Subject: Welding robot for our rental cells

Hello,

We build MIG/MAG welding cells and rent them to small steel fabricators. The machines stay ours, and so do the repair bills. We need a floor-mounted six-axis welding robot arm, 300 a year. We want to pay no more than €12,000 each, with wire feeder and torch. We already have the control cabinet and the welding source.

The arm must carry 6 kg at a reach of 1402 mm, measured from the base axis to the wrist centre. The load's centre of mass lies up to 60 mm beyond the tool flange and 50 mm off its axis. Each cell has two tables. The arm must turn at least 150° to either side, and swing 150° between tables in 1.3 s. The wire tip should return to its point within ±0.1 mm.

Many of our customers' parts are frames. The forearm has to pass between uprights 250 mm apart, and the torch must fold at least 130° down from straight to weld the near side. Typical work is 180 A at 60 % duty, with 1.2 mm wire on standard 15 kg S300 spools. There is no floor space for a wire stand.

The arm bolts to our plinth with four M16 anchors on a 300 mm square. Our tools fit a flange with a 62 h7 spigot, eight M4 threads on a 56 mm circle and a 4 mm pin. Servo power is 220 V three-phase. Ready to weld, with a full spool, the arm may weigh 220 kg, because our hoist lifts 250 kg.

Grinding dust and spatter get everywhere, and must stay out of gears and bearings. One technician should be able to change any motor at the customer's site within two hours, without separating the arm at a joint.

The maker is a jobbing foundry with its own machine shop. It cannot grind gear teeth, and there is €80,000 for tooling for the whole arm.

Regards,
Head of Equipment, cell rental

# The design

**What the cell asks of each axis**

The worst static case is the arm stretched level with 6 kg on the flange. The payload's lever at J5 is 105 + 60 = 165 mm. I estimate the links at 21 kg for the upper arm, 23 for the elbow with feeder, 11 for the forearm and 4 for the bare wrist.

- J2: 21 × 0.29 + 23 × 0.58 + 1.5 + 11 × 1.03 + 4 × 1.24 + 6 × 1.41 = 45.7 kg m, or 448 N m. The 1.5 is the elbow's own offset.
- J3: 11 × 0.45 + 4 × 0.66 + 6 × 0.83 + 1.5 = 14 kg m, or about 140 N m.
- J1 carries no gravity torque, but must accelerate about 70 kg m² with the arm stretched.

The reach follows from the links: 160 + 580 + √(125² + 650²) = 1402 mm.

**Where the weight, the wire and the cable go**

| Choice | Taken | Alternative | Why it loses |
|---|---|---|---|
| J3 drive | On the elbow axis | At the shoulder, with a parallel link | Moving 8.5 kg of motor and reducer saves 8.5 × 9.81 × 0.58 = 48 N m of 448, and adds a link and its bearings |
| Spool | On the turntable | Behind the elbow | 15.7 kg at 0.58 m adds 89 N m to J2: 537 of 585 used before any acceleration |
| Torch cable | Through J4 and the flange | Outside the forearm | It would snag on the uprights |
| J6 drive | Gears round a 40 bore | Hollow strain wave unit with a like bore | J4's unit has a 37 bore and is already 142 across; the wrist is 120 |
| Castings | Sand | Metal dies | Nine castings must share €80,000, at 300 sets a year |

The feeder sits behind the elbow. It weighs only 3.6 kg there, and the push to the torch stays short.

**Six drives, need against rating**

| Axis | Static need, N m | Motor × ratio, N m | Reducer, N m | Axis rated / peak, N m |
|---|---|---|---|---|
| J1 | – | 4.8 × 101.5 = 487 | 490 | 390 / 1100 |
| J2 | 448 | 7.2 × 102.2 = 736 | 600 | 585 / 1500 |
| J3 | 140 | 2.4 × 105 = 252 | 167 | 167 / 412 |
| J4 | 13 | 0.64 × 104.8 = 67 | 76 | 46 / 140 |
| J5 | 13 | 0.32 × 100 = 32 | 28 | 22 / 57 |
| J6 | 3 | 0.32 × 53.7 = 17 | limited by the mitre pair | 7 / 14 |

J1 to J3 use cycloidal reducers, because one arcminute at J1 is already 0.41 mm at full reach. J1's is hollow, so the harness rises through its centre, and its motor stands 103 mm to the side. J4 and J5 use strain wave units. All motors are standard frames for 220 V, with brakes and absolute encoders.

At its peak J1 reaches 171°/s in 2.98 × 70 / 1100 = 0.19 s. A 150° swing then takes 150 / 171 + 0.19 = 1.1 s.

**Gears without tooth grinding**

The shop's hobbed, induction-hardened gears go where a reducer divides their play (J1, J4) or where it can be set (J6). J1's pair has 0.2 mm of play at a pitch radius of 78. Divided by 32.54, that is 0.11 mm at full reach. J6's pinion runs in a cartridge ground 0.15 off centre, and turning it closes the mesh. The mitre gears are bought ground.

**A forearm that fits between uprights**

The J5 and J6 motors lie across the forearm, inside it, and drive by toothed belts along its two sides. Over both belt covers the width is 102 + 109 = 211 mm. The fork's root and near prong are cut back so that the wrist folds 150° down.

**Links and stops**

The upper arm is a hollow beam with 9 mm walls. At its upper window the section modulus is about 120 cm³, so J2's full 1500 N m gives about 12.5 MPa. Twelve M10 screws on a 100 circle hold it to J2. At an assumed 40 kN each and a friction of 0.15 they carry 12 × 40 × 0.15 × 50 = 3600 N m.

J1's stop is a tapered pin under the turntable that meets a rib in the base. Its weakest section is about Ø18.5 (620 mm³), 19.5 mm from the contact. It yields at 620 × 345 / 19.5 = 11 kN, or 1360 N m at a radius of 124, above the drive's peak of 1100. It is left soft so that a crash bends it instead of breaking it, and it is then renewed. Polyurethane buffers stop J2 and J3.

**Materials and processes at 300 a year**

| Pieces | Material | Process | What it asks of the shape |
|---|---|---|---|
| Base, turntable | Ductile iron | Sand cast, milled | 3 mm stock, 1.5° draft; weight near the floor costs no J2 torque |
| Upper arm, elbow housing, forearm, wrist body, J4 cap, belt covers | A356 | Sand cast, milled | Cores need openings; iron would weigh 2.6 times as much |
| Pinions, gears, J6 shafts | 42CrMo4 | Turned; gears and pinions hobbed, teeth hardened | Run-out for the hob |
| Tool flange, trunnion, bearing cap, cable tubes | C45 | Turned | Fits cut about one axis |
| Pulleys, J4 ring | 6061-T6 | Turned; pulley grooves milled | One flange per pulley |
| Flat covers, brackets, clamps | S235 | Laser cut, some bent | Constant thickness |
| Spool hood | DC01 | Band rolled, dish spun, welded | 1.5 mm sheet |
| Torch mount | Phenolic laminate | Turned, drilled | Separate screw circles on each side |
| Battery cover | ABS | Injection moulded | Draft; the only mould |

The torch mount insulates the arm from the welding circuit. Flange screws sit on a 56 circle and adapter screws on a 62 circle, turned 22.5°, so no metal bridges it.

**Harness and hoses**

Four lines (power, encoders, 35 mm² weld current and gas) run as one bundle through J1's 48 bore, with two leads for the J1 and J2 motors beside it. Five clamps grip it, with free loops at J2 and J3. The air-cooled torch saves two water hoses. The 16 mm torch cable and two motor leads pass J4 in bushes of 27 bore. Keyed junction blocks on the turntable and elbow let a motor's lead be unplugged locally.

**Building it and changing a motor**

The J1 reducer is bolted under the turntable, which is lowered onto the base and screwed from below. The J1 and J2 drives and the upper arm follow. Wrist, forearm and elbow are built on a bench and hoisted on as one unit. Harness, covers, feeder, torch and spool come last.

Every motor comes out with the links still joined, though whatever the motor's brake was holding must be propped first:

- J1: unscrew the rear buffer's post first.
- J2: take off the spool, with its hood and post. The axes are 208 apart, and hood and motor need 160 + 65 = 225.
- J3: draws out sideways.
- J4: uncouple the feeder's cables and hoses, and take it off with its bracket, four screws.
- J5, J6: take off a belt cover and the belly plate, slip the belt and pull the motor's plug.

**Check against the brief**

| Target | Verdict |
|---|---|
| 6 kg at 1402 mm | Met; J3 is the tightest, 140 of 167 N m, on estimated masses |
| 150° to either side | Met, 170° |
| 150° swing in 1.3 s | To be tested; 1.1 s calculated |
| ±0.1 mm at the wire | To be tested; J1's pinion pair alone can take ±0.055 at the wrist centre, and ±0.073 at the wire, 1858 mm out. J6's gears make that ±0.093 before any reducer's play, so J1's pair must mesh closer and all six axes be summed first |
| 250 mm between uprights | Met, 211 mm with J4 at 0° |
| Fold 130° down | Met, 150° |
| 180 A at 60 % | Met, rated 215 A |
| S300 spool, no floor stand | Met: the hood on the turntable takes 305 × 103 mm, the most that an S300 measures; the spool in the model is drawn smaller, 270 × 100 |
| Plinth, flange, 220 V | Met: four 18 mm holes on a 300 square; 61.98 mm spigot, eight M4 on 56, 4 mm pin; 220 V motors |
| 220 kg | Met: 183 kg specified; an estimate from the pieces gives about 192 |
| Dust and spatter | To be tested; gear rooms have O-rings, gasket and lip seals. The reducers' own output seals aren't drawn, and their suppliers must confirm them |
| Motor change in two hours | To be tested; no joint has to be parted |
| Tooling €80,000 | Not costed; sand patterns and a single mould serve it, and need quotes |
| €12,000 | Not costed; sand castings, standard motors, bought reducers and repeated clamps and plates serve it; the parts list must be priced for 300 a year |

Trade-offs, and what they leave open:

- The forearm is open where the torch cable leaves it, so fine dust can reach its inside. It needs a flexible boot there, which isn't in the model yet.
- With the wrist folded, that cable bends to a radius of 48, three times its diameter. It is a wearing part, and its supplier has yet to state a permitted radius and a life. If 48 is too tight, the fold must end nearer 130°.
- J6's spur and mitre gears leave an estimated 3 arcminutes, about 0.04 mm at the wire, and its motor's planetary gearbox adds to that.
- Turning J5 also turns J6, which the controller must take out. The buyer has still to say whether the cabinet can do so, and read these encoders.
- A full-speed crash on J3's buffer comes close to its screw's yield, by estimate. The M12 screw and the buffer must be sized for the crash energy before release.
- The J2 reducer's pilots and screw circles, and the J5 unit's lengths, must be confirmed on the suppliers' drawings before patterns are cut.

design.py (build123d, millimetres) builds the pieces and their assembly, and ends with product, the parts list, where each made piece names the folder of its shop programs. Its other words: bodies: what moves as one, the first standing still; joins: how the copies of a body hold; joints: a tree, each at 0 in the pose drawn; couples: gears, screws, belts and cables; springs: their two ends; cables: drawn only; order: each copy with the way it comes from, and how far; show: about six seconds of the product at work; stands: false if it is held, hung or bolted down; mounted: what a wall, door or bench holds; yearly: how many are made in a year; spec: the ratings, loads, sizes and flows of such a product; drives: what moves each axis; tools: tool points with their payload. Part 1 of 5:

FILE: design.py
"""RB1006A-138: a six-axis arc welding robot, 6 kg at 1402 mm, with spool, wire feeder and torch."""
import math
from functools import cache, wraps
from typing import NamedTuple

from build123d import *


def polar(r, angle):
    return r * math.cos(math.radians(angle)), r * math.sin(math.radians(angle))


# Links. In each link's frame x is forward, y is the robot's left and z is up.
SHOULDER_X, SHOULDER_Z = 160, 430
ARM_LENGTH, ELBOW_RISE, FOREARM_LENGTH, FLANGE_DROP = 580, 125, 650, 105
ARM_LEAN, WRIST_BEND = 6, 80

# Foundry and machine shop
STOCK, DRAFT = 3, 1.5
PLAY, SLIP, LEAD_IN = 0.04, 0.02, 0.5
EDGE_BREAK = 0.4  # the milled faces of links and belt covers are chamfered so much along their rims, and laser-cut plates are tumbled; the solids leave it out
SMALL_JOURNAL, NIP = 10.01, 0.1  # k5 for the bearings of bore 10; the gap under a ring that clamps a bearing
PITCH = {3: 0.5, 4: 0.7, 5: 0.8, 6: 1, 8: 1.25, 10: 1.5, 12: 1.75, 14: 2}
TAP_DRILL = {3: 2.5, 4: 3.3, 5: 4.2, 6: 5, 8: 6.8, 10: 8.5, 12: 10.2, 14: 12}
CLEARANCE = {3: 3.4, 4: 4.5, 5: 5.5, 6: 6.6, 8: 9, 10: 11, 12: 13.5, 14: 15.5}
HEAD = {3: 5.5, 4: 7, 5: 8.5, 6: 10, 8: 13, 10: 16, 12: 18, 14: 21}
HEX_KEY = {3: 2.5, 4: 3, 5: 4, 6: 5, 8: 6, 10: 8, 12: 10, 14: 12}
CORD, THIN_CORD = 2, 1.5  # of the O-rings
GROOVE = {CORD: (2.7, 1.5), THIN_CORD: (2, 1.2)}  # width, and the height to which the cord is squeezed
DOWEL_PRESS, WASHER = 0.03, (10.5, 20, 2)  # a dowel's tight hole is so much smaller; the washers of the arm's M10 screws
MARK_W, MARK_PIN = 5, 4  # an axis is at zero when a gauge key enters both its notches, or a gauge pin both its holes

# Base
BASE_R, BASE_H, ANCHOR_SQUARE, ANCHOR_D, FOOT_R, FOOT_H = 152, 142, 300, 18, 33, 24
BOX_BACK, BOX_HALF, BOX_H, BOX_BLEND = -272, 100, 131, 30
PLUG_Y, PLUG_Z, PLATE_T = 62, 64, 4  # the two heavy connectors
INLETS = [(90, 20), (56, 12), (32, 12)]  # height and thread of the weld current socket, the gas coupling and the J1 grease drain
BATTERY_X, BATTERY_COVER = -222, (62, 184, 29)
BOARD, BOARD_HOLES, BOARD_LIFT, BOARD_SOCKET_Y = (48, 150, 1.6), (38, 140), 4, 56
CELLS_X, CELLS_Y, LEAD_Y = (-10, 10), 4, 82
J1_Z, J1_SEAT, J1_MOTOR_Z, J1_MOTOR_WAY = 56, 98, 166, 120  # carrier face, case seat, motor face and its bearing angle
J1_GEARS = (2, 25, 78)  # module, pinion, centre gear
J1_OFFSET = J1_GEARS[0] * (J1_GEARS[1] + J1_GEARS[2]) / 2
DRAIN_R, DECK_DRAINS = 118, [polar(136, a) for a in (60, 205, 232, 322)]
J1_TUBE, J1_SEAL, J1_PORT = (55, 48), (55, 72, 8), polar(48, 260)  # the port lets the grease out under the reducer
J1_CEILING, J1_BEARING, J1_BEARING_Z = 144, (70, 90, 10), 143  # of the gear room; a 6814 holds the centre gear's upper end
J1_SEAL_Z = J1_BEARING_Z + J1_BEARING[2] + 1
# The J1 stop's pin stays elastic at the drive's peak. A crash at full speed, 310 J, bends it by 9 at about 35 kN, and it is then renewed
J1_STOP_R, J1_STOP_Z, J1_STOP_RIB = 124, 66, (96, 16)  # the top of the rib in the base, its inner end and its thickness
J1_STOP_SEAT, J1_STOP_TAPER, J1_STOP_TIP, J1_STOP_SLEEVE = (24, 45), 26, (16, 18), (24, 16)  # diameters and lengths
J1_TUBE_O_RING = 71

# Turntable
RIM_R, SKIRT_R, DECK_Z, PAD_Z = 180, 166, 240, 241
BARREL_R, J2_SEAT = 104, 54
WALL_YAW, WALL_LEAN = 11.5, 10  # of the upright's side wall
J2_BUFFER, J2_BUFFER_AT = (50, 44), (190, 82, 278)
# The arm's back lands on the rear buffer at 91 degrees; a crash at full speed, 275 J, ends by 94, short of the J1 encoder
J2_REAR_BUFFER, BUFFER_STUD, BUFFER_POST_AT, BUFFER_POST_D, BUFFER_POST_H = (60, 25), (10, 15), (36, 110, PAD_Z), 40, 68
POST_STUD = (12, 35, 18)  # size, length, and how much of it is in the deck
LIFTING_HOLES = [(SHOULDER_X, 39, SHOULDER_Z + BARREL_R - 1), (62, -128, PAD_Z), (-138, 12, PAD_Z)]  # for three M12 eye bolts round the centre of mass
BLOCK_AT, BLOCK_TURN, TURNTABLE_CLAMP_AT = (-120, -56, PAD_Z), 30, (88, 98, PAD_Z)
LEAD_EAR_AT = (-66, -52, 308)  # on the fin, for the clips of the J1 and J2 leads

# Upper arm: rows of z, rear x, front x, inner y, outer y
ARM_ROWS = [(40, -90, 92, 64, 128), (105, -91, 87, 71, 145), (170, -92, 77, 77, 152), (235, -93, 71, 84, 160), (300, -94, 67, 94, 171),
            (365, -94, 64, 108, 184), (430, -92, 63, 123, 200), (495, -85, 64, 135, 215), (560, -70, 64, 141, 208)]
ARM_WALL, HUB_IN, HUB_OUT, HEAD_R, HEAD_IN, HEAD_OUT = 9, 56, 140, 80, 133, 190
ARM_WINDOWS, ARM_WINDOW = (190, 400), (44, 104)  # the harness's ways in and out
LANDING_X, LANDING_WALL = -93.5, 24  # the pad that meets the J2 rear buffer, and the wall behind it
J3_BUFFER, J3_BUFFER_AT = (34, 37), (8, 125, 446)
J3_BUFFER_BUSH = (12.5, 25, 27)  # stands on a wide foot, and stops the elbow before the junction box reaches the arm
ARM_ROOM_TOP, FEED_PAD = 485, (26, 60, 26, 25)  # the pad that feeds the buffer's boss from the head: width at its crest and foot, crest above the buffer's seat, and slope

# Elbow housing
ELBOW_R, J3_MOTOR_Y, J3_SEAT, ELBOW_OUT = 83, 62, 100, 131
NOSE_R, NOSE_BACK, NOSE_FRONT, J4_SEAT = 100, 150, 243, 204
J4_GEARS = (1.5, 31, 65)
J4_OFFSET = J4_GEARS[0] * (J4_GEARS[1] + J4_GEARS[2]) / 2
CAP_R, SHROUD_R, CAP_T, SHROUD_BACK = 66, 50, 12, 62
SHELF_Z, JUNCTION_Y, JUNCTION_FLOOR = 84, 160, 108
JUNCTION = (152, 240, 44, 184)  # x and z of the junction box
RING_R, RING_FRONT, NECK_PILOT = 98, 262, 76
JACKING_PCD, J4_STOP_R, J4_STOP_ANGLE = 100, 80, 114
J4_TUBE, J4_SEAL = (35, 31), (35, 47, 7)
J4_MARK_R, NECK_PCD, CAP_PCD, LOBE_PCD = 93.5, 98, 122, 74
J3_LUG_Y, ELBOW_CLAMP_AT = (101, 119), (8, 95, SHELF_Z)
GUSSET_TOP, GUSSET_WALL, RIDGE_Y, RIDGE_TOP, HAUNCH_TOP = 50, 9, 69, 82, 112  # the closed box between the J3 barrel and the J4 nose
J4_TUBE_ENDS, J4_BUSH = (NOSE_BACK - CAP_T - 2, RING_FRONT + 6), (27, 37, 6, 24)  # a bush's bore, its collar's diameter and height, and its length in the tube
CAP_BOSS_AT = (102, 43, ELBOW_RISE + 9)  # for the clips of the wrist's leads

# Forearm
FOREARM_HALF, FOREARM_UNDER, NECK_R, FOREARM_WALL = 67, -35, 62, 6
NEAR_SEAT, NEAR_IN, FAR_IN, FAR_SEAT = -70, -52, 62, 80
NEAR_R, FAR_R, HUMP_R, NEAR_COVER_H, FAR_COVER_H, COVER_WALL = 60, 48, 45, 32, 29, 4
J5_SLOPE, J5_SPAN, J5_TEETH = 15, 295, (22, 22)  # belt 700-5M
J6_SLOPE, J6_SPAN, J6_TEETH = 15, 227.45, (24, 30)  # belt 590-5M
FOREARM_CLIP_AT = (376, 32, -14)  # on each side, over the belly plate
HTD_GAP = (2.16, 1.6, 6, 0.48)  # 5M groove: depth, root radius, flank angle, tip radius
BELT_PITCH, BELT_W, PULLEY_W, PULLEY_FLANGE, PULLEY_SCREW_Z, MOTOR_PLATE = 5, 9, 13, 3, 8, (76, 5)
J5_SEAT, J5_OUT, J5_MARK = -62, -48, polar(42, 35)
CABLE_OUTLET = (36, -18, 66)  # width, foot and top of the slot in which the torch cable rises and falls with J5

# Wrist: the origin is the wrist centre, and the flange lies toward -z
WRIST_R, WRIST_TOP, WRIST_FACE, CHEEK_NEAR, CHEEK_FAR = 60, -64, -90, (-50, -36), (30, 60)
J6_GEARS, MITRE = (1, 17, 73), (1.25, 20, 20)  # spur pair; module, teeth and mounting distance of the mitre pair
J6_THINNING, ECCENTRIC, SHIM = 0.01, 0.15, (10.1, 13, 0.5)  # of each tooth; the cartridge's throw sets the spur pair's play, and shims picked to fit the mitres'
J6_SHAFT, J6_KEY, MITRE_HUB, MITRE_SCREW_Z = 10, (3, 8), 18, 16.5  # key: side and length
INPUT_BEARING, PINION_BEARING, CARTRIDGE_D = (10, 22, 6), (10, 19, 5), 22  # 6900 and 6800
INPUT_BEARINGS_Z, PINION_BEARINGS_Z = (MITRE[2] + SHIM[2], 35), (MITRE[2] + SHIM[2], 59)  # from the mitre gears' apex
CARTRIDGE_GROOVE, TOMMY_Z = (40, 3.15, 9.5), 54  # place, width and floor of the groove for its set screw; the holes by which it is turned
J6_OFFSET = J6_GEARS[0] * (J6_GEARS[1] + J6_GEARS[2]) / 2
CROSS_ROLLER, CROSS_ROLLER_Z, J6_SEAL = (60, 90, 13), -93, (68, 78, 5)  # RB6013
HUB_SEAL, WRIST_CEILING = (45, 52, 4), -69  # the seal above the ring gear
CAP_GAP, CAP_SEAL = 0.2, (48, 12.8, 6)  # the cap bears on the bearing's outer ring alone; radii of its O-ring's way round bearing and cartridge, and between them
J6_MARK = -45  # the way that its notches face
CHEEK_BORE, J5_BEARING, J5_JOURNAL = 37, (55, 72, 9), 55.02  # 6811 on an m5 journal
FLANGE_TOP = CROSS_ROLLER_Z + CROSS_ROLLER[2] - 3
FLANGE_SPIGOT, FLANGE_PCD, FLANGE_BORE = 62, 56, 40

# Welding equipment
SHIELD_END, ADAPTER_T, ADAPTER_PCD, SHANK_D, HOLDER = -126, 6, 62, 36, (46, -156, -190)
SHANKS_MEET, DIMPLE = (HOLDER[1] + HOLDER[2]) / 2, 3
NECK_D, NECK_BEND_Z, NECK_BEND, NECK_LENGTH = 17, -308, 18, 157
SPOOL_AT, SPOOL, HOOD_R, HOOD_T = (-48, -156, 429), (270, 100, 52), 160, 1.5  # the hood takes an ISO 544 spool S300, up to 305 across and 103 wide
STANDOFF, HOOD_DISH, HOOD_BAND, HOOD_WRAP, HOOD_TAIL = 34, 34, 84, 230, 65
BRACKET_T, BRACKET_BEND, POST_T, POST_BEND = 6, 8, 8, 12
SPOOL_HUB, SPOOL_AXLE, DRIVE_PIN = (50, 114), 20, (44.5, 9)  # ISO 544: for bores from 50.5, with a pin for the hole at 44.5
FELT, FELT_FITTED, BRAKE_WASHER_T, AXLE_FLAT = (20, 36, 3), 2.5, 3, 8
BRAKE_SPRING, SPRING_FITTED, SPRING_FREE = (2.5, 27, 3.5), 20, 28  # wire, outside and coils: 62 N, for about 7 N of drag on the wire
WIRE_LINE = (-12, 140)  # y and z of the wire through the feeder


class Motor(NamedTuple):
    """An AC servo motor with the flange and shaft of its standard frame."""
    side: float
    pilot: float
    pcd: float
    screw: int
    flange: float
    shaft: float
    reach: float
    key: float
    body: float
    cap: float
    end_thread: int = 0
    cord: float = 0  # of the O-ring round its pilot


SHAFT_SHOULDER = 3  # from a motor's flange
J1_MOTOR = Motor(130, 110, 145, 8, 12, 22, 35, 8, 115, 34, 8, CORD)  # ordered with a short shaft, which ends above the reducer's case
J2_MOTOR = Motor(130, 110, 145, 8, 12, 22, 55, 8, 168, 40, 6, CORD)
J3_MOTOR = Motor(80, 70, 90, 6, 8, 19, 35, 6, 156, 34, 6, THIN_CORD)
J4_MOTOR = Motor(60, 50, 70, 5, 7, 14, 30, 5, 106, 24, 5, THIN_CORD)
J5_MOTOR = Motor(40, 30, 46, 4, 5, 8, 25, 3, 82, 16)
J6_MOTOR, GEARHEAD = Motor(40, 30, 46, 4, 5, 10, 20, 3, 122, 16), 40  # with a planetary gearbox in its first 40


class Cycloidal(NamedTuple):
    """A two-stage cycloidal reducer; z = 0 is its case's seat, and the output face lies at z = face."""
    outside: float
    pilot: float
    behind: float
    flange: float
    output: float
    face: float
    case_screws: tuple  # size, count, circle
    output_screws: tuple
    dowel: tuple  # its place on the output face
    o_ring: float  # near the rim of the output face, outside all its holes


J1_REDUCER = Cycloidal(222, 182, 24, 16, 150, 42, (8, 8, 204), (10, 9, 125), polar(62.5, 20), 140)  # size RV-50C
J2_REDUCER = Cycloidal(183, 148, 29.5, 20, 128, 40, (8, 16, 168), (10, 12, 100), polar(37, 105), 116)  # diameter and length of an RV-60N; its pilots and screw circles are guessed
J3_REDUCER = Cycloidal(145, 118, 20, 18, 105, 36, (6, 16, 135), (10, 6, 72), polar(36, 90), 90)  # size RV-20E
J4_REDUCER, J4_OUT, J4_IN, J4_O_RING = (142, 115, 85), 248, 176, 108  # strain wave, size 32: output ring, fixed ring, pilot; x of its two ends; O-ring outside its screws
OUTPUT_DOWEL, J5_DOWEL_AT = (10, 24), polar(20, 30)
J5_REDUCER = (93, 72, 50)  # strain wave, size 20, flat: flange, pilot, output
# Its input shaft runs in two ball bearings, one on each side of the wave generator, and they take the belt's pull; z counts from the case's seat
J5_INPUT_BEARING, J5_INPUT_BEARING_Z, J5_HUB_LIP = (15, 28, 7), -17, 1  # a 6902 in the case's hub, behind a lip
J5_TAIL_BEARING, J5_TAIL_BEARING_Z, J5_END_PLAY = (7, 17, 5), 6, 0.1  # a 697 in the output flange
J5_PULLEY_SHOULDER = -19.5  # on the input shaft

UP, DOWN, LEFT, RIGHT, FRONT, BACK = (Vector(v) for v in [(0, 0, 1), (0, 0, -1), (0, 1, 0), (0, -1, 0), (1, 0, 0), (-1, 0, 0)])


def on(way, origin=(0, 0, 0), turn=0):
    """The plane through origin that looks along way, turned about it."""
    return Plane(Plane(origin, x_dir=LEFT if abs(way.X) > 0.9 else FRONT, z_dir=way).location * Rot(0, 0, turn))


def at(way, origin=(0, 0, 0), turn=0):
    return on(way, origin, turn).location


def circle(way, centre, d, count, start=0):
    """Points evenly spaced on a circle."""
    return [on(way, centre).from_local_coords(polar(d / 2, start + 360 * k / count)) for k in range(count)]


def corners(way, centre, a, b, turn=0):
    return [on(way, centre, turn).from_local_coords((i * a / 2, j * b / 2)) for i in (-1, 1) for j in (-1, 1)]


def along_belt(slope, span, y, across=0):
    """A place on the forearm's side, span behind the wrist centre on a belt's line."""
    (a, b), (c, d) = polar(span, 180 - slope), polar(across, 90 - slope)
    return Vector(FOREARM_LENGTH + a + c, y, b + d)


BASE = Rot(0, 0, -90)
ARM = BASE * Pos(SHOULDER_X, 0, SHOULDER_Z) * Rot(0, -ARM_LEAN, 0)
ELBOW = ARM * Pos(0, 0, ARM_LENGTH)
FOREARM = ELBOW * Pos(0, 0, ELBOW_RISE)
WRIST = FOREARM * Pos(FOREARM_LENGTH, 0, 0) * Rot(0, WRIST_BEND - 90, 0)

J1_MOTOR_XY = polar(J1_OFFSET, J1_MOTOR_WAY)
J1_REDUCER_AT = at(DOWN, (0, 0, J1_SEAT))
J1_MOTOR_AT = at(DOWN, (*J1_MOTOR_XY, J1_MOTOR_Z), 180 - J1_MOTOR_WAY)
J2_REDUCER_AT = at(LEFT, (SHOULDER_X, J2_SEAT, SHOULDER_Z))
J2_OUTPUT_AT = at(LEFT, (0, J2_SEAT, 0))
J2_MOTOR_AT = at(LEFT, (SHOULDER_X, 0, SHOULDER_Z))
J3_REDUCER_AT = at(LEFT, (0, J3_SEAT, 0))
J3_OUTPUT_AT = at(LEFT, (0, J3_SEAT, ARM_LENGTH))
J3_MOTOR_AT = at(LEFT, (0, J3_MOTOR_Y, 0), 90)
J4_AXIS = at(FRONT, (0, 0, ELBOW_RISE))
J4_MOTOR_AT = at(FRONT, (NOSE_BACK - CAP_T, -J4_OFFSET, ELBOW_RISE), 180)
J4_CAP_AT = at(BACK, (NOSE_BACK, 0, ELBOW_RISE))
J5_REDUCER_AT = at(LEFT, (FOREARM_LENGTH, J5_SEAT, 0))
J5_MOTOR_AT = at(RIGHT, along_belt(J5_SLOPE, J5_SPAN, NEAR_SEAT), -90 - J5_SLOPE)
J6_MOTOR_AT = at(LEFT, along_belt(J6_SLOPE, J6_SPAN, FAR_SEAT), J6_SLOPE + 90)
J6_INPUT_AT = at(LEFT, (0, J6_OFFSET, 0), 180 / MITRE[1])
J6_PINION_AT, J6_CARTRIDGE_AT = at(DOWN, (0, J6_OFFSET, 0), 90), at(DOWN, (0, J6_OFFSET, 0))
SPOOL_AXIS = at(RIGHT, SPOOL_AT)


class Screws(NamedTuple):
    """A pattern of screws: the seats of their heads, the way the heads look, and the thickness that they clamp."""
    size: int
    length: float
    grip: float
    way: Vector
    seats: list

    def placed(self, place):
        return self._replace(way=(Location((0, 0, 0), place.orientation) * Pos(self.way)).position, seats=[(place * Pos(p)).position for p in self.seats])

    def within(self, place):
        return self.placed(place.inverse())

    def mouths(self):
        return [Vector(p) - self.way * self.grip for p in self.seats]

    def under(self, thickness):
        """The same holes below washers of this thickness."""
        return self._replace(grip=self.grip - thickness, seats=[Vector(p) - self.way * thickness for p in self.seats])


def motor_screws(m, length, count=4):
    return Screws(m.screw, length, m.flange, DOWN, circle(UP, (0, 0, -m.flange), m.pcd, count, 45))


def case_screws(r, length):
    size, count, pcd = r.case_screws
    return Screws(size, length, r.flange, UP, circle(UP, (0, 0, r.flange), pcd, count, 180 / count))


def output_screws(r, length, grip):
    size, count, pcd = r.output_screws
    return Screws(size, length, grip, UP, circle(UP, (0, 0, r.face + grip), pcd, count))


def cover_screws(way, y, slope, spans):
    return Screws(4, 20, 12, way, [along_belt(slope, s, y + 12 * way.Y, side * 35) for s in spans for side in (-1, 1)])


def plate_screws(motor_at):
    return Screws(4, 12, MOTOR_PLATE[1], UP, corners(UP, (0, 0, MOTOR_PLATE[1]), 56, 24)).placed(motor_at)


def clamp_screws(place):
    return Screws(4, 8, 1.5, UP, [(side * 24, 0, 1.5) for side in (-1, 1)]).placed(place)


P_CLIP_T, BASE_LEAD, WRIST_LEAD = 1, 9, 6.5  # a cushioned clip's thickness, and the leads that such clips grip


def clip_screw(place, clips):
    return Screws(4, 10, clips * P_CLIP_T, UP, [(0, 0, clips * P_CLIP_T)]).placed(place)


def block_screws(span):
    return Screws(4, 16, 8, UP, [(0, side * span / 2, 8) for side in (-1, 1)])


# Screw patterns, each in the frame of its link, axis or part
J1_CASE_TURN = Rot(0, 0, J1_MOTOR_WAY)
J1_CARRIER_SCREWS = output_screws(J1_REDUCER, 35, 20).placed(J1_REDUCER_AT)
J1_CASE_SCREWS = case_screws(J1_REDUCER, 30).placed(J1_CASE_TURN * J1_REDUCER_AT)
J1_MOTOR_SCREWS = motor_screws(J1_MOTOR, 25).placed(J1_MOTOR_AT)
EARTH_SCREW = Screws(5, 10, 1.5, DOWN, [(-48, 102, 32.5)])
PLATE_SCREWS = Screws(5, 12, PLATE_T, BACK, [(BOX_BACK - PLATE_T, y, z) for y in (-86, 0, 86) for z in (13, 115)])
CONNECTORS_AT = [at(BACK, (BOX_BACK - PLATE_T, side * PLUG_Y, PLUG_Z)) for side in (-1, 1)]
CONNECTOR_SCREWS = Screws(4, 8, 4, BACK, [p for c in CONNECTORS_AT for p in corners(BACK, c.position + BACK * 4, 32, 83)])
BOARD_SCREWS = Screws(3, 12, BOARD_LIFT + BOARD[2], UP, corners(UP, (BATTERY_X, 0, BOX_H + BOARD_LIFT + BOARD[2]), *BOARD_HOLES))
BATTERY_SCREWS = Screws(4, 12, 3, UP, corners(UP, (BATTERY_X, 0, BOX_H + 3), 48, 171))
J2_CASE_SCREWS = case_screws(J2_REDUCER, 35).placed(J2_REDUCER_AT)
J2_MOTOR_SCREWS = motor_screws(J2_MOTOR, 25).placed(J2_MOTOR_AT)
BASE_CLAMP = at(DOWN, (-112, 0, 34), 90)
TURNTABLE_BLOCK_AT, TURNTABLE_CLAMP = at(UP, BLOCK_AT, BLOCK_TURN), Pos(TURNTABLE_CLAMP_AT)
TURNTABLE_BLOCK_SCREWS = block_screws(84).placed(TURNTABLE_BLOCK_AT)
TURNTABLE_CLIPS_AT, ELBOW_CLIPS_AT = at(UP, LEAD_EAR_AT, BLOCK_TURN + 90), at(BACK, CAP_BOSS_AT, 90)
FOREARM_CLIPS_AT = [at(DOWN, (FOREARM_CLIP_AT[0], side * FOREARM_CLIP_AT[1], FOREARM_CLIP_AT[2]), side * 90) for side in (1, -1)]
POST_SCREWS = Screws(8, 20, POST_T, UP, [(x, -118, PAD_Z + POST_T) for x in (-24, 18)])
SPINDLE_SCREWS = Screws(6, 50, POST_T + STANDOFF + HOOD_T, DOWN, circle(UP, (0, 0, -POST_T), 42, 3, 90)).placed(SPOOL_AXIS)
J2_OUTPUT_SCREWS = output_screws(J2_REDUCER, 35, 16 + WASHER[2]).placed(J2_OUTPUT_AT)
J3_OUTPUT_SCREWS = output_screws(J3_REDUCER, 35, 15 + WASHER[2]).placed(J3_OUTPUT_AT)
J3_BUFFER_SCREW = Screws(12, 45, J3_BUFFER_BUSH[2], RIGHT, [Vector(J3_BUFFER_AT) + RIGHT * J3_BUFFER_BUSH[2]])
HUB_COVER_AT, HEAD_COVER_AT = at(LEFT, (0, HUB_OUT, 0)), at(LEFT, (0, HEAD_OUT, ARM_LENGTH))
HUB_COVER_SCREWS = Screws(5, 12, PLATE_T, UP, circle(UP, (0, 0, PLATE_T), 140, 4, 45))
HEAD_COVER_SCREWS = Screws(5, 12, PLATE_T, UP, circle(UP, (0, 0, PLATE_T), 118, 4, 45))
COVER_CLAMP = Pos(0, 0, PLATE_T)
J3_CASE_SCREWS = case_screws(J3_REDUCER, 30).placed(J3_REDUCER_AT)
J3_MOTOR_SCREWS = motor_screws(J3_MOTOR, 20).placed(J3_MOTOR_AT)
J4_CASE_SCREWS = Screws(5, 25, 14, DOWN, circle(UP, (0, 0, J4_SEAT - 14), 100, 12, 15))
J4_OUTPUT_SCREWS = Screws(5, 30, 22, DOWN, circle(UP, (0, 0, J4_OUT - 22), 132, 12))
J4_GEAR_SCREWS = Screws(3, 20, 14, DOWN, circle(UP, (0, 0, J4_IN - 14), 44, 6))
J4_MOTOR_SCREWS = motor_screws(J4_MOTOR, 16).placed(J4_MOTOR_AT)
J4_CAP_RIM = [polar(CAP_PCD / 2, a) for a in (10, 60, 115, 245, 285)]
J4_CAP_LOBE = [(y - J4_OFFSET, z) for y, z in (polar(LOBE_PCD / 2, a) for a in (90, 180, 270))]
J4_CAP_SCREWS = Screws(4, 20, CAP_T, BACK, [(NOSE_BACK - CAP_T, y, ELBOW_RISE + z) for y, z in J4_CAP_RIM + J4_CAP_LOBE])
NECK_SCREWS = Screws(6, 20, 7, DOWN, circle(UP, (0, 0, RING_FRONT - 7), NECK_PCD, 8, 22.5))
JUNCTION_AT = at(LEFT, ((JUNCTION[0] + JUNCTION[1]) / 2, JUNCTION_Y, (JUNCTION[2] + JUNCTION[3]) / 2))
JUNCTION_SCREWS = Screws(4, 10, 2, UP, corners(UP, (0, 0, 2), 66, 120))
ELBOW_BLOCK_AT, ELBOW_CLAMP = at(LEFT, (214, JUNCTION_FLOOR, 114), 180), Pos(ELBOW_CLAMP_AT)
ELBOW_BLOCK_SCREWS = block_screws(72).placed(ELBOW_BLOCK_AT)
BRACKET_SCREWS = Screws(6, 16, BRACKET_T, UP, [(x, y, SHELF_Z + BRACKET_T) for x in (-76, -42) for y in (80, 112)])
FEEDER_SCREWS = Screws(6, 16, BRACKET_T, DOWN, [(x, y, SHELF_Z) for x in (-76, -42) for y in (-38, -2)])
J5_CASE_SCREWS = Screws(4, 16, 8, DOWN, circle(UP, (0, 0, -8), 84, 8, 22.5))
J5_OUTPUT_SCREWS = Screws(5, 20, 12, LEFT, circle(LEFT, (0, CHEEK_NEAR[1], 0), 27, 6))
NEAR_COVER_SCREWS = cover_screws(RIGHT, NEAR_SEAT, J5_SLOPE, (72, 150, 238))
FAR_COVER_SCREWS = cover_screws(LEFT, FAR_SEAT, J6_SLOPE, (66, 172))
BELLY_SCREWS = Screws(4, 8, 2, DOWN, [(x, y, FOREARM_UNDER - 2) for x, y in [(356, -52), (413, -52), (470, -52), (356, 52), (426, 52), (496, 52)]])
CARTRIDGE_SCREWS = Screws(4, 30, FAR_SEAT - CHEEK_FAR[1], LEFT, circle(LEFT, (0, FAR_SEAT, 0), 46, 4, 45))
RETAINER_SCREWS = Screws(4, 14, 5.5, DOWN, circle(UP, (0, 0, WRIST_FACE - 5.5), 106, 8, 22.5))
RING_GEAR_SCREWS = Screws(3, 16, 9.5, UP, circle(UP, (0, 0, -73.5), 52, 4, 22.5))
# Each side of the laminate mount has its own screws, with 5 of air or laminate between any two metals
TOOL_SCREWS = Screws(4, 20, 12, DOWN, circle(UP, (0, 0, -FLANGE_DROP - 12), FLANGE_PCD, 8))
ADAPTER_SCREWS = Screws(4, 14, ADAPTER_T, DOWN, circle(UP, (0, 0, SHIELD_END - ADAPTER_T), ADAPTER_PCD, 8, 22.5))
HOLDER_SCREWS = Screws(4, 12, 6.8, LEFT, [(32, 6, SHANKS_MEET + z) for z in (9, -9)])
SHANK_SCREWS_AT = [at(Vector(polar(1, a)), (0, 0, SHANKS_MEET + z)) for a, z in [(-55, 9), (180, -9)]]  # their cones hold the adapter and the torch in the holder
CONE_BITE = 1.2  # on the edge of the cartridge's groove, so that the cone wedges it against its shoulder
CARTRIDGE_SCREW_AT = at(BACK, (ECCENTRIC, J6_OFFSET, -CARTRIDGE_GROOVE[0] - CONE_BITE))

# Dowels. Beside a pilot or a round dowel stands a diamond pin: diameter, length of its pressed shank, length of its head
DIAMOND_PINS = {"Carrier dowel": (OUTPUT_DOWEL[0], OUTPUT_DOWEL[1] / 2, OUTPUT_DOWEL[1] / 2), "J4 cap diamond pin": (4, 8, 8), "Forearm dowel": (6, 7, 9), "J5 dowel": (4, 7, 3),
                "Adapter pin": (3, 5, 5), "Torch pin": (3, 5, 7)}
J4_CAP_DOWELS = [Vector(NOSE_BACK, y, ELBOW_RISE + z) for y, z in (polar(CAP_PCD / 2, a) for a in (88, 265))]
FLANGE_PIN, ADAPTER_PIN, TORCH_PIN = (*polar(FLANGE_PCD / 2, 67.5), -FLANGE_DROP), (*polar(24, 202.5), SHIELD_END), (0, 15.5, SHANKS_MEET)

# Grease goes in on one side of a reducer or gear room and out on the other
J1_PLUG = (*polar(53, -20), J1_MOTOR_Z + STOCK)
J2_PLUG, J3_PLUG = (SHOULDER_X, 0, SHOULDER_Z + 73), (0, J3_MOTOR_Y, 52)
ARM_PLUGS = [(0, 113, 0), (0, 154, ARM_LENGTH)]
J4_PLUG_AT, J4_CAP_PLUG = (187, -105, ELBOW_RISE - 22), (NOSE_BACK - CAP_T - 2, 38, ELBOW_RISE - 14)
WRIST_PLUGS = [(2 - FAR_R, J6_OFFSET, 0), (-WRIST_R, 0, -76)]


class Cut(NamedTuple):
    """A machined feature. Each piece's features are listed in CUTS as it is built, for its programs."""
    kind: str
    way: Vector
    points: list
    sizes: dict
    solids: list


CUTS, FEATURES = [], {}


def piece(make):
    """Builds a piece once, and files its machined features under its function's name."""
    @cache
    @wraps(make)
    def built():
        first = len(CUTS)
        part = make()
        FEATURES[make.__name__] = CUTS[first:]
        return part
    return built


def outline(points):
    """A polygon in the XY plane; a third number rounds that corner."""
    shape = Face(Wire.make_polygon([p[:2] for p in points]))
    for x, y, *radius in points:
        if radius:
            shape = shape.fillet_2d(radius[0], [shape.vertices().sort_by_distance((x, y, 0))[0]])
    return shape if shape.normal_at().Z > 0 else -shape


def rounded(x0, x1, y0, y1, r):
    return [(x0, y0, r), (x1, y0, r), (x1, y1, r), (x0, y1, r)]


def egg(r0, r1, span):
    """The outline round a circle at the origin and another at x = -span."""
    angle = math.degrees(math.acos((r1 - r0) / span))
    a, b = Vector(polar(r0, angle)), Vector(polar(r1, angle)) - Vector(span, 0)
    c, d = Vector(b.X, -b.Y), Vector(a.X, -a.Y)
    return Face(Wire([Edge.make_three_point_arc(d, (r0, 0), a), Edge.make_line(a, b), Edge.make_three_point_arc(b, (-span - r1, 0), c), Edge.make_line(c, d)]))


def spun(profile, plane=Plane.XY):
    """The solid that a profile of (radius, height) sweeps about the plane's normal."""
    return Solid.revolve(Face(Wire(outline(profile).outer_wire())).moved(plane.location * Rot(90, 0, 0)), 360, Axis(plane.origin, plane.z_dir))


def turned(profile, plane=Plane.XY, mode=Mode.ADD):
    add(spun(profile, plane), mode=mode)


def lathe(profile):
    """The turned blank of a piece, about z."""
    turned(profile)
    CUTS.append(Cut("turn", UP, [], {"profile": profile}, []))


def rod(d, z0, z1, plane=Plane.XY, mode=Mode.ADD):
    add(Solid.make_cylinder(d / 2, z1 - z0, plane.offset(z0)), mode=mode)


def prism(points, plane, height, taper=0, both=False, mode=Mode.ADD):
    """Extrudes an outline from the plane; taper is its draft."""
    shape = outline(points) if isinstance(points, list) else points
    extrude(shape.moved(plane.location), height, dir=plane.z_dir, taper=taper, both=both, mode=mode)


def blend(builder, radius, *places):
    """Rounds the runs of inside corners that pass nearest to these places."""
    sides = {}
    for side in builder.faces():
        for edge in side.edges():
            sides.setdefault(edge, []).append(side)

    def is_inside(edge):
        a, b = (side.normal_at(edge @ 0.5) for side in sides[edge])
        return a.dot(b) < 0.97 and a.cross(b).dot(edge % 0.5) < 0

    creases = {e: e.positions([k / 8 for k in range(9)]) for e in sides if len(sides[e]) == 2 and e.length > 0.5 and is_inside(e)}
    runs = [min(creases, key=lambda e: min((p - place).length for p in creases[e])) for place in places]
    for edge in runs:
        runs += [e for e in creases if e not in runs and any((p - q).length < 0.001 for p in creases[e][::8] for q in creases[edge][::8])]
    fillet(runs, radius)


def ring_profile(inside, outside, z0, z1, edge=0.3):
    a, b = inside / 2, outside / 2
    return [(a + edge, z0), (b - edge, z0), (b, z0 + edge), (b, z1 - edge), (b - edge, z1), (a + edge, z1), (a, z1 - edge), (a, z0 + edge)]


def machine(kind, way, points, profile, **sizes):
    solids = [spun(profile, on(way, p)) for p in points]
    CUTS.append(Cut(kind, way, [Vector(p) for p in points], sizes, solids))
    add(solids, mode=Mode.SUBTRACT)


def face(way, centre, a, b=None, above=12, turn=0):
    """Faces a round (a) or rectangular (a by b) place that lies open."""
    plane = on(way, centre, turn)
    solid = Solid.make_box(a, b, above, plane.shift_origin(plane.from_local_coords((-a / 2, -b / 2)))) if b else Solid.make_cylinder(a / 2, above, plane)
    CUTS.append(Cut("face", way, [Vector(centre)], {"round": b is None, "turn": turn}, [solid]))
    add(solid, mode=Mode.SUBTRACT)


def bore(way, mouths, d, depth, above=0, fit=False, in_line=0):
    """Round pockets, counterbores and spot faces; a fit has a lead-in. A seat in line with another is finished from behind, over the length in_line."""
    r = d / 2
    mouth = [(r, -LEAD_IN), (r + LEAD_IN, 0), (0, 0)] if fit else [(r, above), (0, above)]
    machine("bore", way, mouths, [(0, -depth), (r, -depth), *mouth], d=d, depth=depth, above=above, fit=fit, in_line=in_line)


def slot(way, start, end, width, depth):
    """A milled slot with round ends about start and end."""
    start, end = Vector(start), Vector(end)
    floor = Plane(start - way * depth, x_dir=start - end, z_dir=way)
    solid = Solid.extrude(egg(width / 2, width / 2, (end - start).length).moved(floor.location), way * (depth + 1))
    CUTS.append(Cut("slot", way, [start, end], {"d": width, "depth": depth}, [solid]))
    add(solid, mode=Mode.SUBTRACT)


def zero_notch(way, centre, outward, r, depth=5):
    """In the rim of a face of radius r."""
    slot(way, Vector(centre) + outward * (r + 4), Vector(centre) + outward * (r - 3), MARK_W, depth)


def clamp_pad(place, mode=Mode.ADD):
    """The cast pad under a harness clamp."""
    prism(egg(11, 11, 48), Plane(place * Pos(24, 0, -10)), 10 + STOCK, 8, mode=mode)


def clamp_seat(place):
    screws = clamp_screws(place)
    slot(screws.way, *[p + screws.way * STOCK for p in screws.mouths()], 20, STOCK)
    tapped(screws)


def clip_seat(place, clips):
    screw = clip_screw(place, clips)
    bore(screw.way, screw.mouths(), 21, 0, above=STOCK + 1)
    tapped(screw)


def point_of(d, angle=140):
    return d / 2 / math.tan(math.radians(angle / 2))


def drill(way, mouths, d, depth, ream=False):
    machine("ream" if ream else "drill", way, mouths, [(0, -depth - point_of(d)), (d / 2, -depth), (d / 2, 0), (0, 0)], d=d, depth=depth)


def sink(way, mouths, d, depth):
    """Shallow holes that end in the 118 degree point of a twist drill."""
    machine("sink", way, mouths, [(0, -depth - point_of(d, 118)), (d / 2, -depth), (d / 2, 0), (0, 0)], d=d, depth=depth)


def tap(way, mouths, size, depth):
    core, deep = TAP_DRILL[size], depth + 2 * PITCH[size]
    profile = [(0, -deep - point_of(core)), (core / 2, -deep), (core / 2, -depth), (size / 2, -depth), (size / 2, 0), (0, 0)]
    machine("tap", way, mouths, profile, size=size, depth=depth, deep=deep)


def tapped(screws, depth=None):
    """The threads that a pattern of screws goes into."""
    tap(screws.way, screws.mouths(), screws.size, depth or math.ceil(screws.length - screws.grip + 1.5 * PITCH[screws.size]))


def cleared(screws, sunk=0, from_behind=False):
    """The holes that a pattern of screws passes, counterbored from sunk above their seats."""
    if sunk:
        bore(screws.way, screws.seats, math.ceil(HEAD[screws.size] + 0.5), 0, above=sunk)
    way, mouths = (-screws.way, screws.mouths()) if from_behind else (screws.way, screws.seats)
    drill(way, mouths, CLEARANCE[screws.size], screws.grip + 0.5)


def passed(screws, behind=0):
    """Plain holes for a pattern of screws in a bought part."""
    add([Solid.make_cylinder(CLEARANCE[screws.size] / 2, screws.grip + behind, on(-screws.way, p)) for p in screws.seats], mode=Mode.SUBTRACT)


def case_groove(inside, z, way):
    """The O-ring groove that a reducer's case comes with."""
    middle, (width, depth) = (inside + CORD) / 2, GROOVE[CORD]
    turned([(middle - width / 2, z), (middle + width / 2, z), (middle + width / 2, z - way * depth), (middle - width / 2, z - way * depth)], mode=Mode.SUBTRACT)


def seal_groove(way, path, cord, gap=0):
    """A milled groove for an O-ring, along a closed path on a face; gap is how far the mating face stands off."""
    width, height = GROOVE[cord]
    band = Face(path.offset_2d(width / 2)) - Face(path.offset_2d(-width / 2))
    solid = Solid.extrude(band.face(), way * (gap - height))
    CUTS.append(Cut("seal", way, [path @ 0], {"path": path, "width": width, "depth": height - gap}, [solid]))
    add(solid, mode=Mode.SUBTRACT)


def ring_groove(way, centre, inside):
    seal_groove(way, Wire.make_circle((inside + CORD) / 2, on(way, centre)), CORD)


def motor_seat(way, centre, m, depth, in_line=False):
    """The bore for a motor's pilot. The O-ring lies in a step at its mouth, where the motor's plain flange squeezes it."""
    width, height = GROOVE[m.cord]
    bore(way, [centre], m.pilot + 2 * width, height)
    bore(way, [Vector(centre) - way * height], m.pilot, depth - height, fit=True, in_line=in_line * (depth - height))


def half_tooth(module, teeth, backlash, r):
    """Half the angle that a 20 degree involute tooth fills at the radius r."""
    pitch = module * teeth / 2
    involute = lambda r: math.tan(a := math.acos(min(pitch * math.cos(math.radians(20)) / r, 1))) - a
    return math.degrees((math.pi * module / 2 - backlash) / 2 / pitch + involute(pitch) - involute(r))


def flank(module, teeth, backlash):
    """Radius and half angle at the root, the foot, the middle and the tip of a tooth."""
    pitch = module * teeth / 2
    base, root, tip = pitch * math.cos(math.radians(20)), pitch - 1.25 * module, pitch + module
    half = lambda r: half_tooth(module, teeth, backlash, r)
    foot = max(base, root + 0.3 * module)
    return [(root, half(foot) + math.degrees(0.15 * module / root)), (foot, half(foot)), (pitch, half(pitch)), (tip, half(tip))]


def cut_teeth(module, teeth, z0, z1, backlash=None):
    """Hobs a blank about z; a tooth stands on +x."""
    backlash = backlash or 0.05 * module
    rows, gaps = flank(module, teeth, backlash), []
    for k in range(teeth):
        a, b = ([Vector(*polar(r, 360 * (k + i) / teeth + s * half), z0) for r, half in rows] for i, s in ((0, 1), (1, -1)))
        out = Vector(*polar(rows[-1][0] + module, 360 * (k + 0.5) / teeth), z0)
        lines = [Edge.make_line(p, q) for p, q in [(a[1], a[0]), (a[0], b[0]), (b[0], b[1]), (b[3], out), (out, a[3])]]
        gaps.append(Solid.extrude(Face(Wire([*lines, Edge.make_three_point_arc(*a[1:]), Edge.make_three_point_arc(*b[1:])])), UP * (z1 - z0)))
    CUTS.append(Cut("hob", UP, [], {"module": module, "teeth": teeth, "from": z0, "to": z1, "backlash": backlash}, gaps))
    add(gaps, mode=Mode.SUBTRACT)


def key_top(shaft, key):
    return shaft / 2 + 0.4 * key


def keyway(shaft, key, z0, z1):
    top = round(key_top(shaft, key) + 0.2, 1)
    CUTS.append(Cut("broach", UP, [], {"w": key, "to": top, "from": z0, "until": z1}, []))
    prism([(0, -key / 2), (top, -key / 2), (top, key / 2), (0, key / 2)], Plane.XY.offset(z0), z1 - z0, mode=Mode.SUBTRACT)


def key_seat(z):
    """In a J6 shaft, on +x."""
    side, length = J6_KEY
    slot(FRONT, *[(J6_SHAFT / 2, 0, z + end * (length - side) / 2) for end in (-1, 1)], side, 0.6 * side)

def output_dowel(r, place):
    """The middle of the dowel between a reducer's output face and its link."""
    return place * Pos(*r.dowel, r.face)


def bend_length(angle, radius, t):
    k = 0.38 if radius <= t else 0.43 if radius <= 3 * t else 0.5
    return math.radians(abs(angle)) * (radius + k * t)


def sheet(flat, t, bends=()):
    """A laser-cut blank in the XY plane, folded along lines across x: (where the bend begins, angle, inside radius)."""
    CUTS.append(Cut("sheet", UP, [], {"flat": flat, "t": t, "bends": bends}, []))
    blank, place, start = Solid.extrude(flat, UP * t), Location(), -1000
    for x, angle, radius in [*bends, (2000, 0, 0)]:
        add((blank & Solid.make_box(x - start, 2000, t, Plane((start, -1000, 0)))).moved(place))
        if angle:
            pivot = Vector(x, 0, t + radius if angle > 0 else -radius)
            add(Solid.revolve(section(blank, Plane.YZ.offset(x), mode=Mode.PRIVATE).face(), abs(angle), Axis(pivot, RIGHT * angle)).moved(place))
            start = x + bend_length(angle, radius, t)
            place = place * Pos(pivot) * Rot(0, -angle, 0) * Pos(-pivot) * Pos(x - start, 0, 0)


def holes_for(screws):
    """Clearance holes in a blank's sketch."""
    with Locations(*[(p.X, p.Y) for p in map(Vector, screws.seats)]):
        Circle(CLEARANCE[screws.size] / 2, mode=Mode.SUBTRACT)


# Castings. Each has a skin with its draft and machining stock, the rooms that cores leave in it, and its machined features.

@cache
def base_skin():
    reach = ANCHOR_SQUARE / math.sqrt(2)
    with BuildPart() as foot:
        prism([(110, -72), (reach + FOOT_R, -FOOT_R + 6, 26), (reach + FOOT_R, FOOT_R - 6, 26), (110, 72)], Plane.XY.offset(-STOCK), 70, 3)
        prism([(100, -10), (260, -10), (260, FOOT_H + STOCK), (reach + 8, FOOT_H + STOCK, 20), (140, 58), (100, 58)], Plane.XZ, 90, both=True, mode=Mode.INTERSECT)
        prism([(-30, 80), (-26, FOOT_H + 2, 4), (26, FOOT_H + 2, 4), (30, 80)], Plane.YZ, 270, mode=Mode.SUBTRACT)
    with BuildPart() as cove:
        plan = [(-90, BOX_HALF - 10), (-98, BOX_HALF + 21), (-118, BOX_HALF + 2.6, BOX_BLEND), (-150, BOX_HALF + 2.6), (-150, BOX_HALF - 10)]
        prism(plan, Plane.XY.offset(-STOCK), BOX_H + 2 * STOCK, DRAFT)
    with BuildPart() as skin:
        turned([(0, -STOCK), (BASE_R + 4.5, -STOCK), (BASE_R, BASE_H + STOCK), (0, BASE_H + STOCK)])
        with PolarLocations(0, 4, 45):
            add(foot.part)
        prism(rounded(BOX_BACK - 5.9, -90, -BOX_HALF - 3, BOX_HALF + 3, 12), Plane.XY.offset(-STOCK), BOX_H + 2 * STOCK, DRAFT)
        blend(skin, 2.5, *[(*polar(BASE_R, a), 50) for a in (45, 135, 315)])
        # the box's sides sweep into the drum
        add([cove.part, cove.part.mirror(Plane.XZ)])
        # the reducer's room, with its seat and the rib of the J1 stop
        turned([(0, J1_Z + 6), (84, J1_Z + 6, 3), (88, 50, 5), (142, 50, 8), (144, BASE_H + STOCK), (0, BASE_H + STOCK)], mode=Mode.SUBTRACT)
        end, thick = J1_STOP_RIB
        prism(rounded(-148, -end, -thick / 2, thick / 2, 3), Plane.XY.offset(45), J1_STOP_Z - 45, DRAFT)
        blend(skin, 2.5, (-J1_STOP_R, thick / 2, 50))
    return skin.part


@cache
def base_room():
    """Under the deck, through the harness tunnel and in the connector box"""
    with BuildPart() as room:
        prism(rounded(BOX_BACK + 10, -120, -BOX_HALF + 8, BOX_HALF - 8, 10), Plane.XY.offset(8), BOX_H - 18)
        rod(2 * BASE_R + 4, 0, BASE_H, mode=Mode.SUBTRACT)
        prism(rounded(-PLUG_Y - 21, PLUG_Y + 21, PLUG_Z - 45, PLUG_Z + 45, 5), on(FRONT, (BOX_BACK - 20, 0, 0)), 40)
        prism(rounded(-40, 40, 6, 37, 8), on(FRONT, (-180, 0, 0)), 70)
        turned([(0, -10), (142, -10), (140, 38, 8), (86, 38, 4), (80, 33), (34, 33, 4), (33, J1_Z + 12), (0, J1_Z + 12)])
        clamp_pad(BASE_CLAMP, Mode.SUBTRACT)
        rod(22, -6, STOCK, on(DOWN, EARTH_SCREW.mouths()[0]), Mode.SUBTRACT)
    return room.part


@cache
def base_casting():
    return base_skin() - base_room()


@piece
def make_base():
    anchors = corners(UP, (0, 0, FOOT_H), ANCHOR_SQUARE, ANCHOR_SQUARE)
    with BuildPart() as base:
        add(base_casting())
        drill(UP, circle(UP, (0, 0, 50), 2 * DRAIN_R, 4, 45), 7, 14)  # drains
        face(DOWN, (-50, 0, 0), 480, 400)
        bore(DOWN, [(0, 0, J1_Z - J1_CARRIER_SCREWS.grip)], 150, 0, above=6)
        tap(DOWN, [(*J1_PORT, J1_Z - J1_CARRIER_SCREWS.grip)], 8, J1_CARRIER_SCREWS.grip + 2.5)
        bore(DOWN, EARTH_SCREW.mouths(), 25, 0, above=5)
        tapped(EARTH_SCREW)
        clamp_seat(BASE_CLAMP)
        drill(DOWN, [p + DOWN * FOOT_H for p in anchors], ANCHOR_D, FOOT_H + 4)
        drill(DOWN, [(side * 125, side * 150, 0) for side in (-1, 1)], 12, 14, ream=True)  # locating holes
        face(UP, (0, 0, BASE_H), 320)
        face(UP, (BATTERY_X - 8, 0, BOX_H), 100, 220)
        bore(UP, anchors, 36, 0, above=30)
        bore(UP, [(0, 0, J1_Z + 3)], 176, 0, above=6)
        bore(UP, [(0, 0, J1_Z + 3)], J1_REDUCER.output, 3, fit=True)
        bore(UP, [(0, 0, J1_Z)], 80, 4, fit=True)
        ring_groove(UP, (0, 0, J1_Z), J1_REDUCER.o_ring)
        ring_groove(UP, (0, 0, J1_Z - 4), J1_TUBE_O_RING)
        cleared(J1_CARRIER_SCREWS)
        drill(UP, [output_dowel(J1_REDUCER, J1_REDUCER_AT).position], OUTPUT_DOWEL[0], OUTPUT_DOWEL[1] / 2 + 1.5, ream=True)
        slot(UP, (-RIM_R - 4, 0, BOX_H + STOCK), (12 - RIM_R, 0, BOX_H + STOCK), MARK_W, 6)  # zero of J1
        tapped(BOARD_SCREWS, 11)
        tapped(BATTERY_SCREWS, 12)
        drill(UP, [(BATTERY_X, LEAD_Y, BOX_H)], 12, 11)  # for the battery lead
        face(BACK, (BOX_BACK, 0, BOX_H / 2), 220, 150)
        tapped(PLATE_SCREWS, 13)
    return base.part


SIDE_WALL = Plane(Pos(160, -54, 195) * Rot(0, 0, WALL_YAW) * Rot(90 - WALL_LEAN, 0, 0))
J1_STOP_LUG = outline(rounded(90, 160, -40, 40, 8)) & Face(Wire.make_circle(J1_STOP_R + 16))
FRONT_WALL = Plane(Pos(165, 0, 195) * Rot(0, 17, 0) * at(FRONT))


@cache
def turntable_skin():
    with BuildPart() as drum:
        turned([(0, 144), (155, 144), (RIM_R, 152, 2), (RIM_R, 175, 3), (SKIRT_R + 1, 182, 5), (SKIRT_R - 1, DECK_Z + 2, 9), (0, DECK_Z + 2)])
        prism([(-200, 100), (200, 100), (200, DECK_Z - 4), (0, DECK_Z), (-200, DECK_Z - 4)], Plane.YZ, 200, both=True, mode=Mode.INTERSECT)
    with BuildPart() as upright:
        profile = [(-78, 190), (166, 190), (211, 340, 5), (84, 342, 8), (60, 376, 12), (-30, 376, 10), (-30, 305, 6), (-78, 305, 10)]
        prism(profile, Plane.XZ, 110, DRAFT, both=True)
        split(bisect_by=SIDE_WALL, keep=Keep.BOTTOM)
        split(bisect_by=on(LEFT, (0, J2_SEAT + STOCK, 0)), keep=Keep.BOTTOM)
        # behind the barrel only the side wall goes on, as a fin that guards the harness
        with BuildPart(mode=Mode.SUBTRACT):
            prism([(-100, 180), (96, 180), (96, 400), (-100, 400)], Plane.XZ, 120, both=True)
            split(bisect_by=SIDE_WALL.offset(-12), keep=Keep.BOTTOM)
    with BuildPart() as skin:
        add([drum.part, upright.part])
        blend(skin, 5, (40, -71, DECK_Z))
        turned([(0, -STOCK), (85, -STOCK, 2), (88, 16, 5), (BARREL_R, 27, 6), (BARREL_R + 1, J2_SEAT + STOCK), (0, J2_SEAT + STOCK)], Plane(J2_MOTOR_AT))
        # the front buffer's bracket with its sunk panel
        prism([(128, 170), (153, 170), (219, 224, 6), (219, J2_BUFFER_AT[2], 3), (128, J2_BUFFER_AT[2], 10)], on(RIGHT, (0, 108, 0)), 56)
        prism([(62, 231, 3), (100, 231, 3), (100, 268, 3), (80, 268, 3)], on(FRONT, (214, 0, 0)), 6, mode=Mode.SUBTRACT)
        # hub for the J1 reducer, with the pinion's pocket and the stop's lug
        rod(228, J1_SEAT - STOCK, 150)
        rod(72, J1_SEAT - STOCK, 150, on(UP, (*J1_MOTOR_XY, 0)))
        prism(J1_STOP_LUG, Plane.XY.offset(J1_SEAT - STOCK), 55)
        x, y, z = LEAD_EAR_AT
        prism(egg(9, 10, 18), on(UP, (x, y, z - 16), 90), 13, DRAFT)
        rod(16, -4, STOCK, on(UP, LEAD_EAR_AT))
        # pads for the spool post, the junction block, the harness clamp, the rear buffer's post and the eye bolts
        prism(rounded(-41, 35, -148, -100, 8), Plane.XY.offset(DECK_Z - 10), PAD_Z + STOCK - DECK_Z + 10, 10)
        for p in TURNTABLE_BLOCK_SCREWS.mouths():
            turned([(0, -10), (11, -10), (9, STOCK), (0, STOCK)], on(UP, p))
        blend(skin, 3, (0, -148, DECK_Z), *TURNTABLE_BLOCK_SCREWS.mouths())
        clamp_pad(TURNTABLE_CLAMP)
        turned([(0, -10), (23, -10), (21, STOCK), (0, STOCK)], on(UP, BUFFER_POST_AT))
        for p in LIFTING_HOLES[1:]:
            turned([(0, -10), (17, -10), (14, STOCK), (0, STOCK)], on(UP, p))
    return skin.part


@cache
def turntable_rooms():
    """The underside, the wells of the J1 motor and the harness, the upright's hollow, its front panel, and the J2 barrel"""
    motor = on(UP, (*J1_MOTOR_XY, 0), J1_MOTOR_WAY)
    with BuildPart() as under:
        turned([(114, 130), (153, 130), (156, DECK_Z - 14, 8), (72, DECK_Z - 14, 8), (72, J1_CEILING + 16, 8), (114, J1_CEILING + 10, 16)])
        prism(rounded(-80, 120, -80, 80, 20), motor.offset(J1_CEILING - 2), 110, mode=Mode.SUBTRACT)
        rod(72, 100, 160, motor, Mode.SUBTRACT)
        prism(J1_STOP_LUG, Plane.XY.offset(100), 58, mode=Mode.SUBTRACT)
        prism([(143, -70), (170, -70), (170, 70), (143, 70)], Plane.XY.offset(178), 60, mode=Mode.SUBTRACT)
        for p in [*LIFTING_HOLES[1:], BUFFER_POST_AT]:
            rod(34, -33, 0, on(UP, p), Mode.SUBTRACT)
    with BuildPart() as well:
        prism(rounded(-70, 120, -70, 70, 14), motor.offset(J1_MOTOR_Z - 1), 92)
        for d, (x, y, _) in [(134, (*J1_MOTOR_XY, 0)), *[(30, p) for p in J1_MOTOR_SCREWS.seats]]:
            rod(d, J1_MOTOR_Z - 2, J1_MOTOR_Z + STOCK, on(UP, (x, y, 0)), Mode.SUBTRACT)
        turned([(0, 80), (87, 80), (87, 124), (86, J1_CEILING, 3), (41, J1_CEILING), (41, J1_SEAL_Z - 4), (30, J1_SEAL_Z - 4), (30, J1_MOTOR_Z + STOCK), (62, J1_MOTOR_Z + STOCK, 4), (64, 260), (0, 260)])
    with BuildPart() as hollow:
        prism([(60, DECK_Z + 2), (150, DECK_Z + 2, 8), (172, 316, 8), (60, 316)], on(RIGHT, (0, 43, 0)), 150)
        split(bisect_by=SIDE_WALL.offset(-12), keep=Keep.BOTTOM)
    with BuildPart() as panel:
        prism([(-38, 14, 4), (45, 14, 4), (45, 132, 4), (-6, 132, 4)], FRONT_WALL.offset(-13), 25)
    with BuildPart() as barrel:
        turned([(0, -15), (51, -15), (51, 14), (60, 16), (60, 26), (69, 28), (69, 70), (0, 70)], Plane(J2_MOTOR_AT))
    return under.part, well.part, hollow.part, panel.part, barrel.part


@cache
def turntable_casting():
    return turntable_skin() - list(turntable_rooms())


@piece
def make_turntable():
    shoulder = Vector(SHOULDER_X, 0, SHOULDER_Z)
    with BuildPart() as turntable:
        add(turntable_casting())
        drill(UP, [(*p, DECK_Z) for p in DECK_DRAINS], 7, 16)
        tap(UP, [J1_PLUG], 8, 28)
        face(DOWN, (0, 0, J1_SEAT), 290)
        bore(DOWN, [(0, 0, J1_SEAT)], J1_REDUCER.pilot, J1_REDUCER.behind + 1, fit=True)
        bore(DOWN, [(0, 0, J1_CEILING)], J1_BEARING[1], J1_SEAL_Z - 1 - J1_CEILING, fit=True)
        bore(DOWN, [(0, 0, J1_SEAL_Z - 1)], J1_BEARING[1] - 7, 1)
        bore(DOWN, [(0, 0, J1_SEAL_Z)], J1_SEAL[1], J1_SEAL[2], fit=True)
        tapped(J1_CASE_SCREWS)
        bore(DOWN, [(J1_STOP_R, 0, J1_SEAT)], *J1_STOP_SEAT, fit=True)
        drill(DOWN, [(J1_STOP_R, 0, J1_SEAT + J1_STOP_SEAT[1])], CLEARANCE[8], 17)  # lets the air out
        slot(DOWN, (-RIM_R - 4, 0, 146), (12 - RIM_R, 0, 146), MARK_W, 10)  # zero of J1
        bore(UP, [(*J1_MOTOR_XY, J1_MOTOR_Z)], 138, 0, above=6)
        bore(UP, J1_MOTOR_SCREWS.mouths(), 36, 0, above=6)
        motor_seat(UP, (*J1_MOTOR_XY, J1_MOTOR_Z), J1_MOTOR, 7)
        bore(UP, [(*J1_MOTOR_XY, J1_MOTOR_Z - 7)], 58, 51)
        tapped(J1_MOTOR_SCREWS)
        face(UP, (-3, -127, PAD_Z), 84, 52)
        bore(UP, TURNTABLE_BLOCK_SCREWS.mouths(), 21, 0, above=5)
        tapped(POST_SCREWS, 18)
        tapped(TURNTABLE_BLOCK_SCREWS)
        clamp_seat(TURNTABLE_CLAMP)
        clip_seat(TURNTABLE_CLIPS_AT, 2)
        for p in LIFTING_HOLES:
            bore(UP, [p], 31, 0, above=5)
            tap(UP, [p], 12, 21)
        face(LEFT, shoulder + LEFT * J2_SEAT, 2 * BARREL_R + 10)
        bore(LEFT, [shoulder + LEFT * J2_SEAT], J2_REDUCER.pilot, J2_REDUCER.behind + 3, fit=True)
        tapped(J2_CASE_SCREWS)
        zero_notch(LEFT, shoulder + LEFT * J2_SEAT, FRONT, BARREL_R + 1)
        face(RIGHT, shoulder, 174, above=6)
        motor_seat(RIGHT, shoulder, J2_MOTOR, 16, in_line=True)
        tapped(J2_MOTOR_SCREWS)
        tap(RIGHT, [J2_PLUG], 8, 27)
        tap(UP, [J2_BUFFER_AT], 8, 16)
        bore(UP, [BUFFER_POST_AT], BUFFER_POST_D + 4, 0, above=5)
        tap(UP, [BUFFER_POST_AT], POST_STUD[0], POST_STUD[2] + 3)
    return turntable.part


def arm_section(z, x0, x1, y0, y1, wall=0):
    """A flat oval whose long sides are crowned for draft."""
    crown, r = 3, 18 - wall
    x0, x1, y0, y1 = x0 + wall, x1 - wall, y0 + wall, y1 - wall
    return outline([(x0, y0 + crown, r), (0, y0), (x1, y0 + crown, r), (x1, y1 - crown, r), (0, y1), (x0, y1 - crown, r)]).moved(Pos(0, 0, z)).outer_wire()


def landing(margin):
    """Where the J2 rear buffer meets the arm's back, as (y, z)"""
    half, (x, y, _) = J2_REAR_BUFFER[0] / 2 + margin, BUFFER_POST_AT
    return rounded(y - half, y + half, SHOULDER_X - x - half, SHOULDER_X - x + half, half - 2)
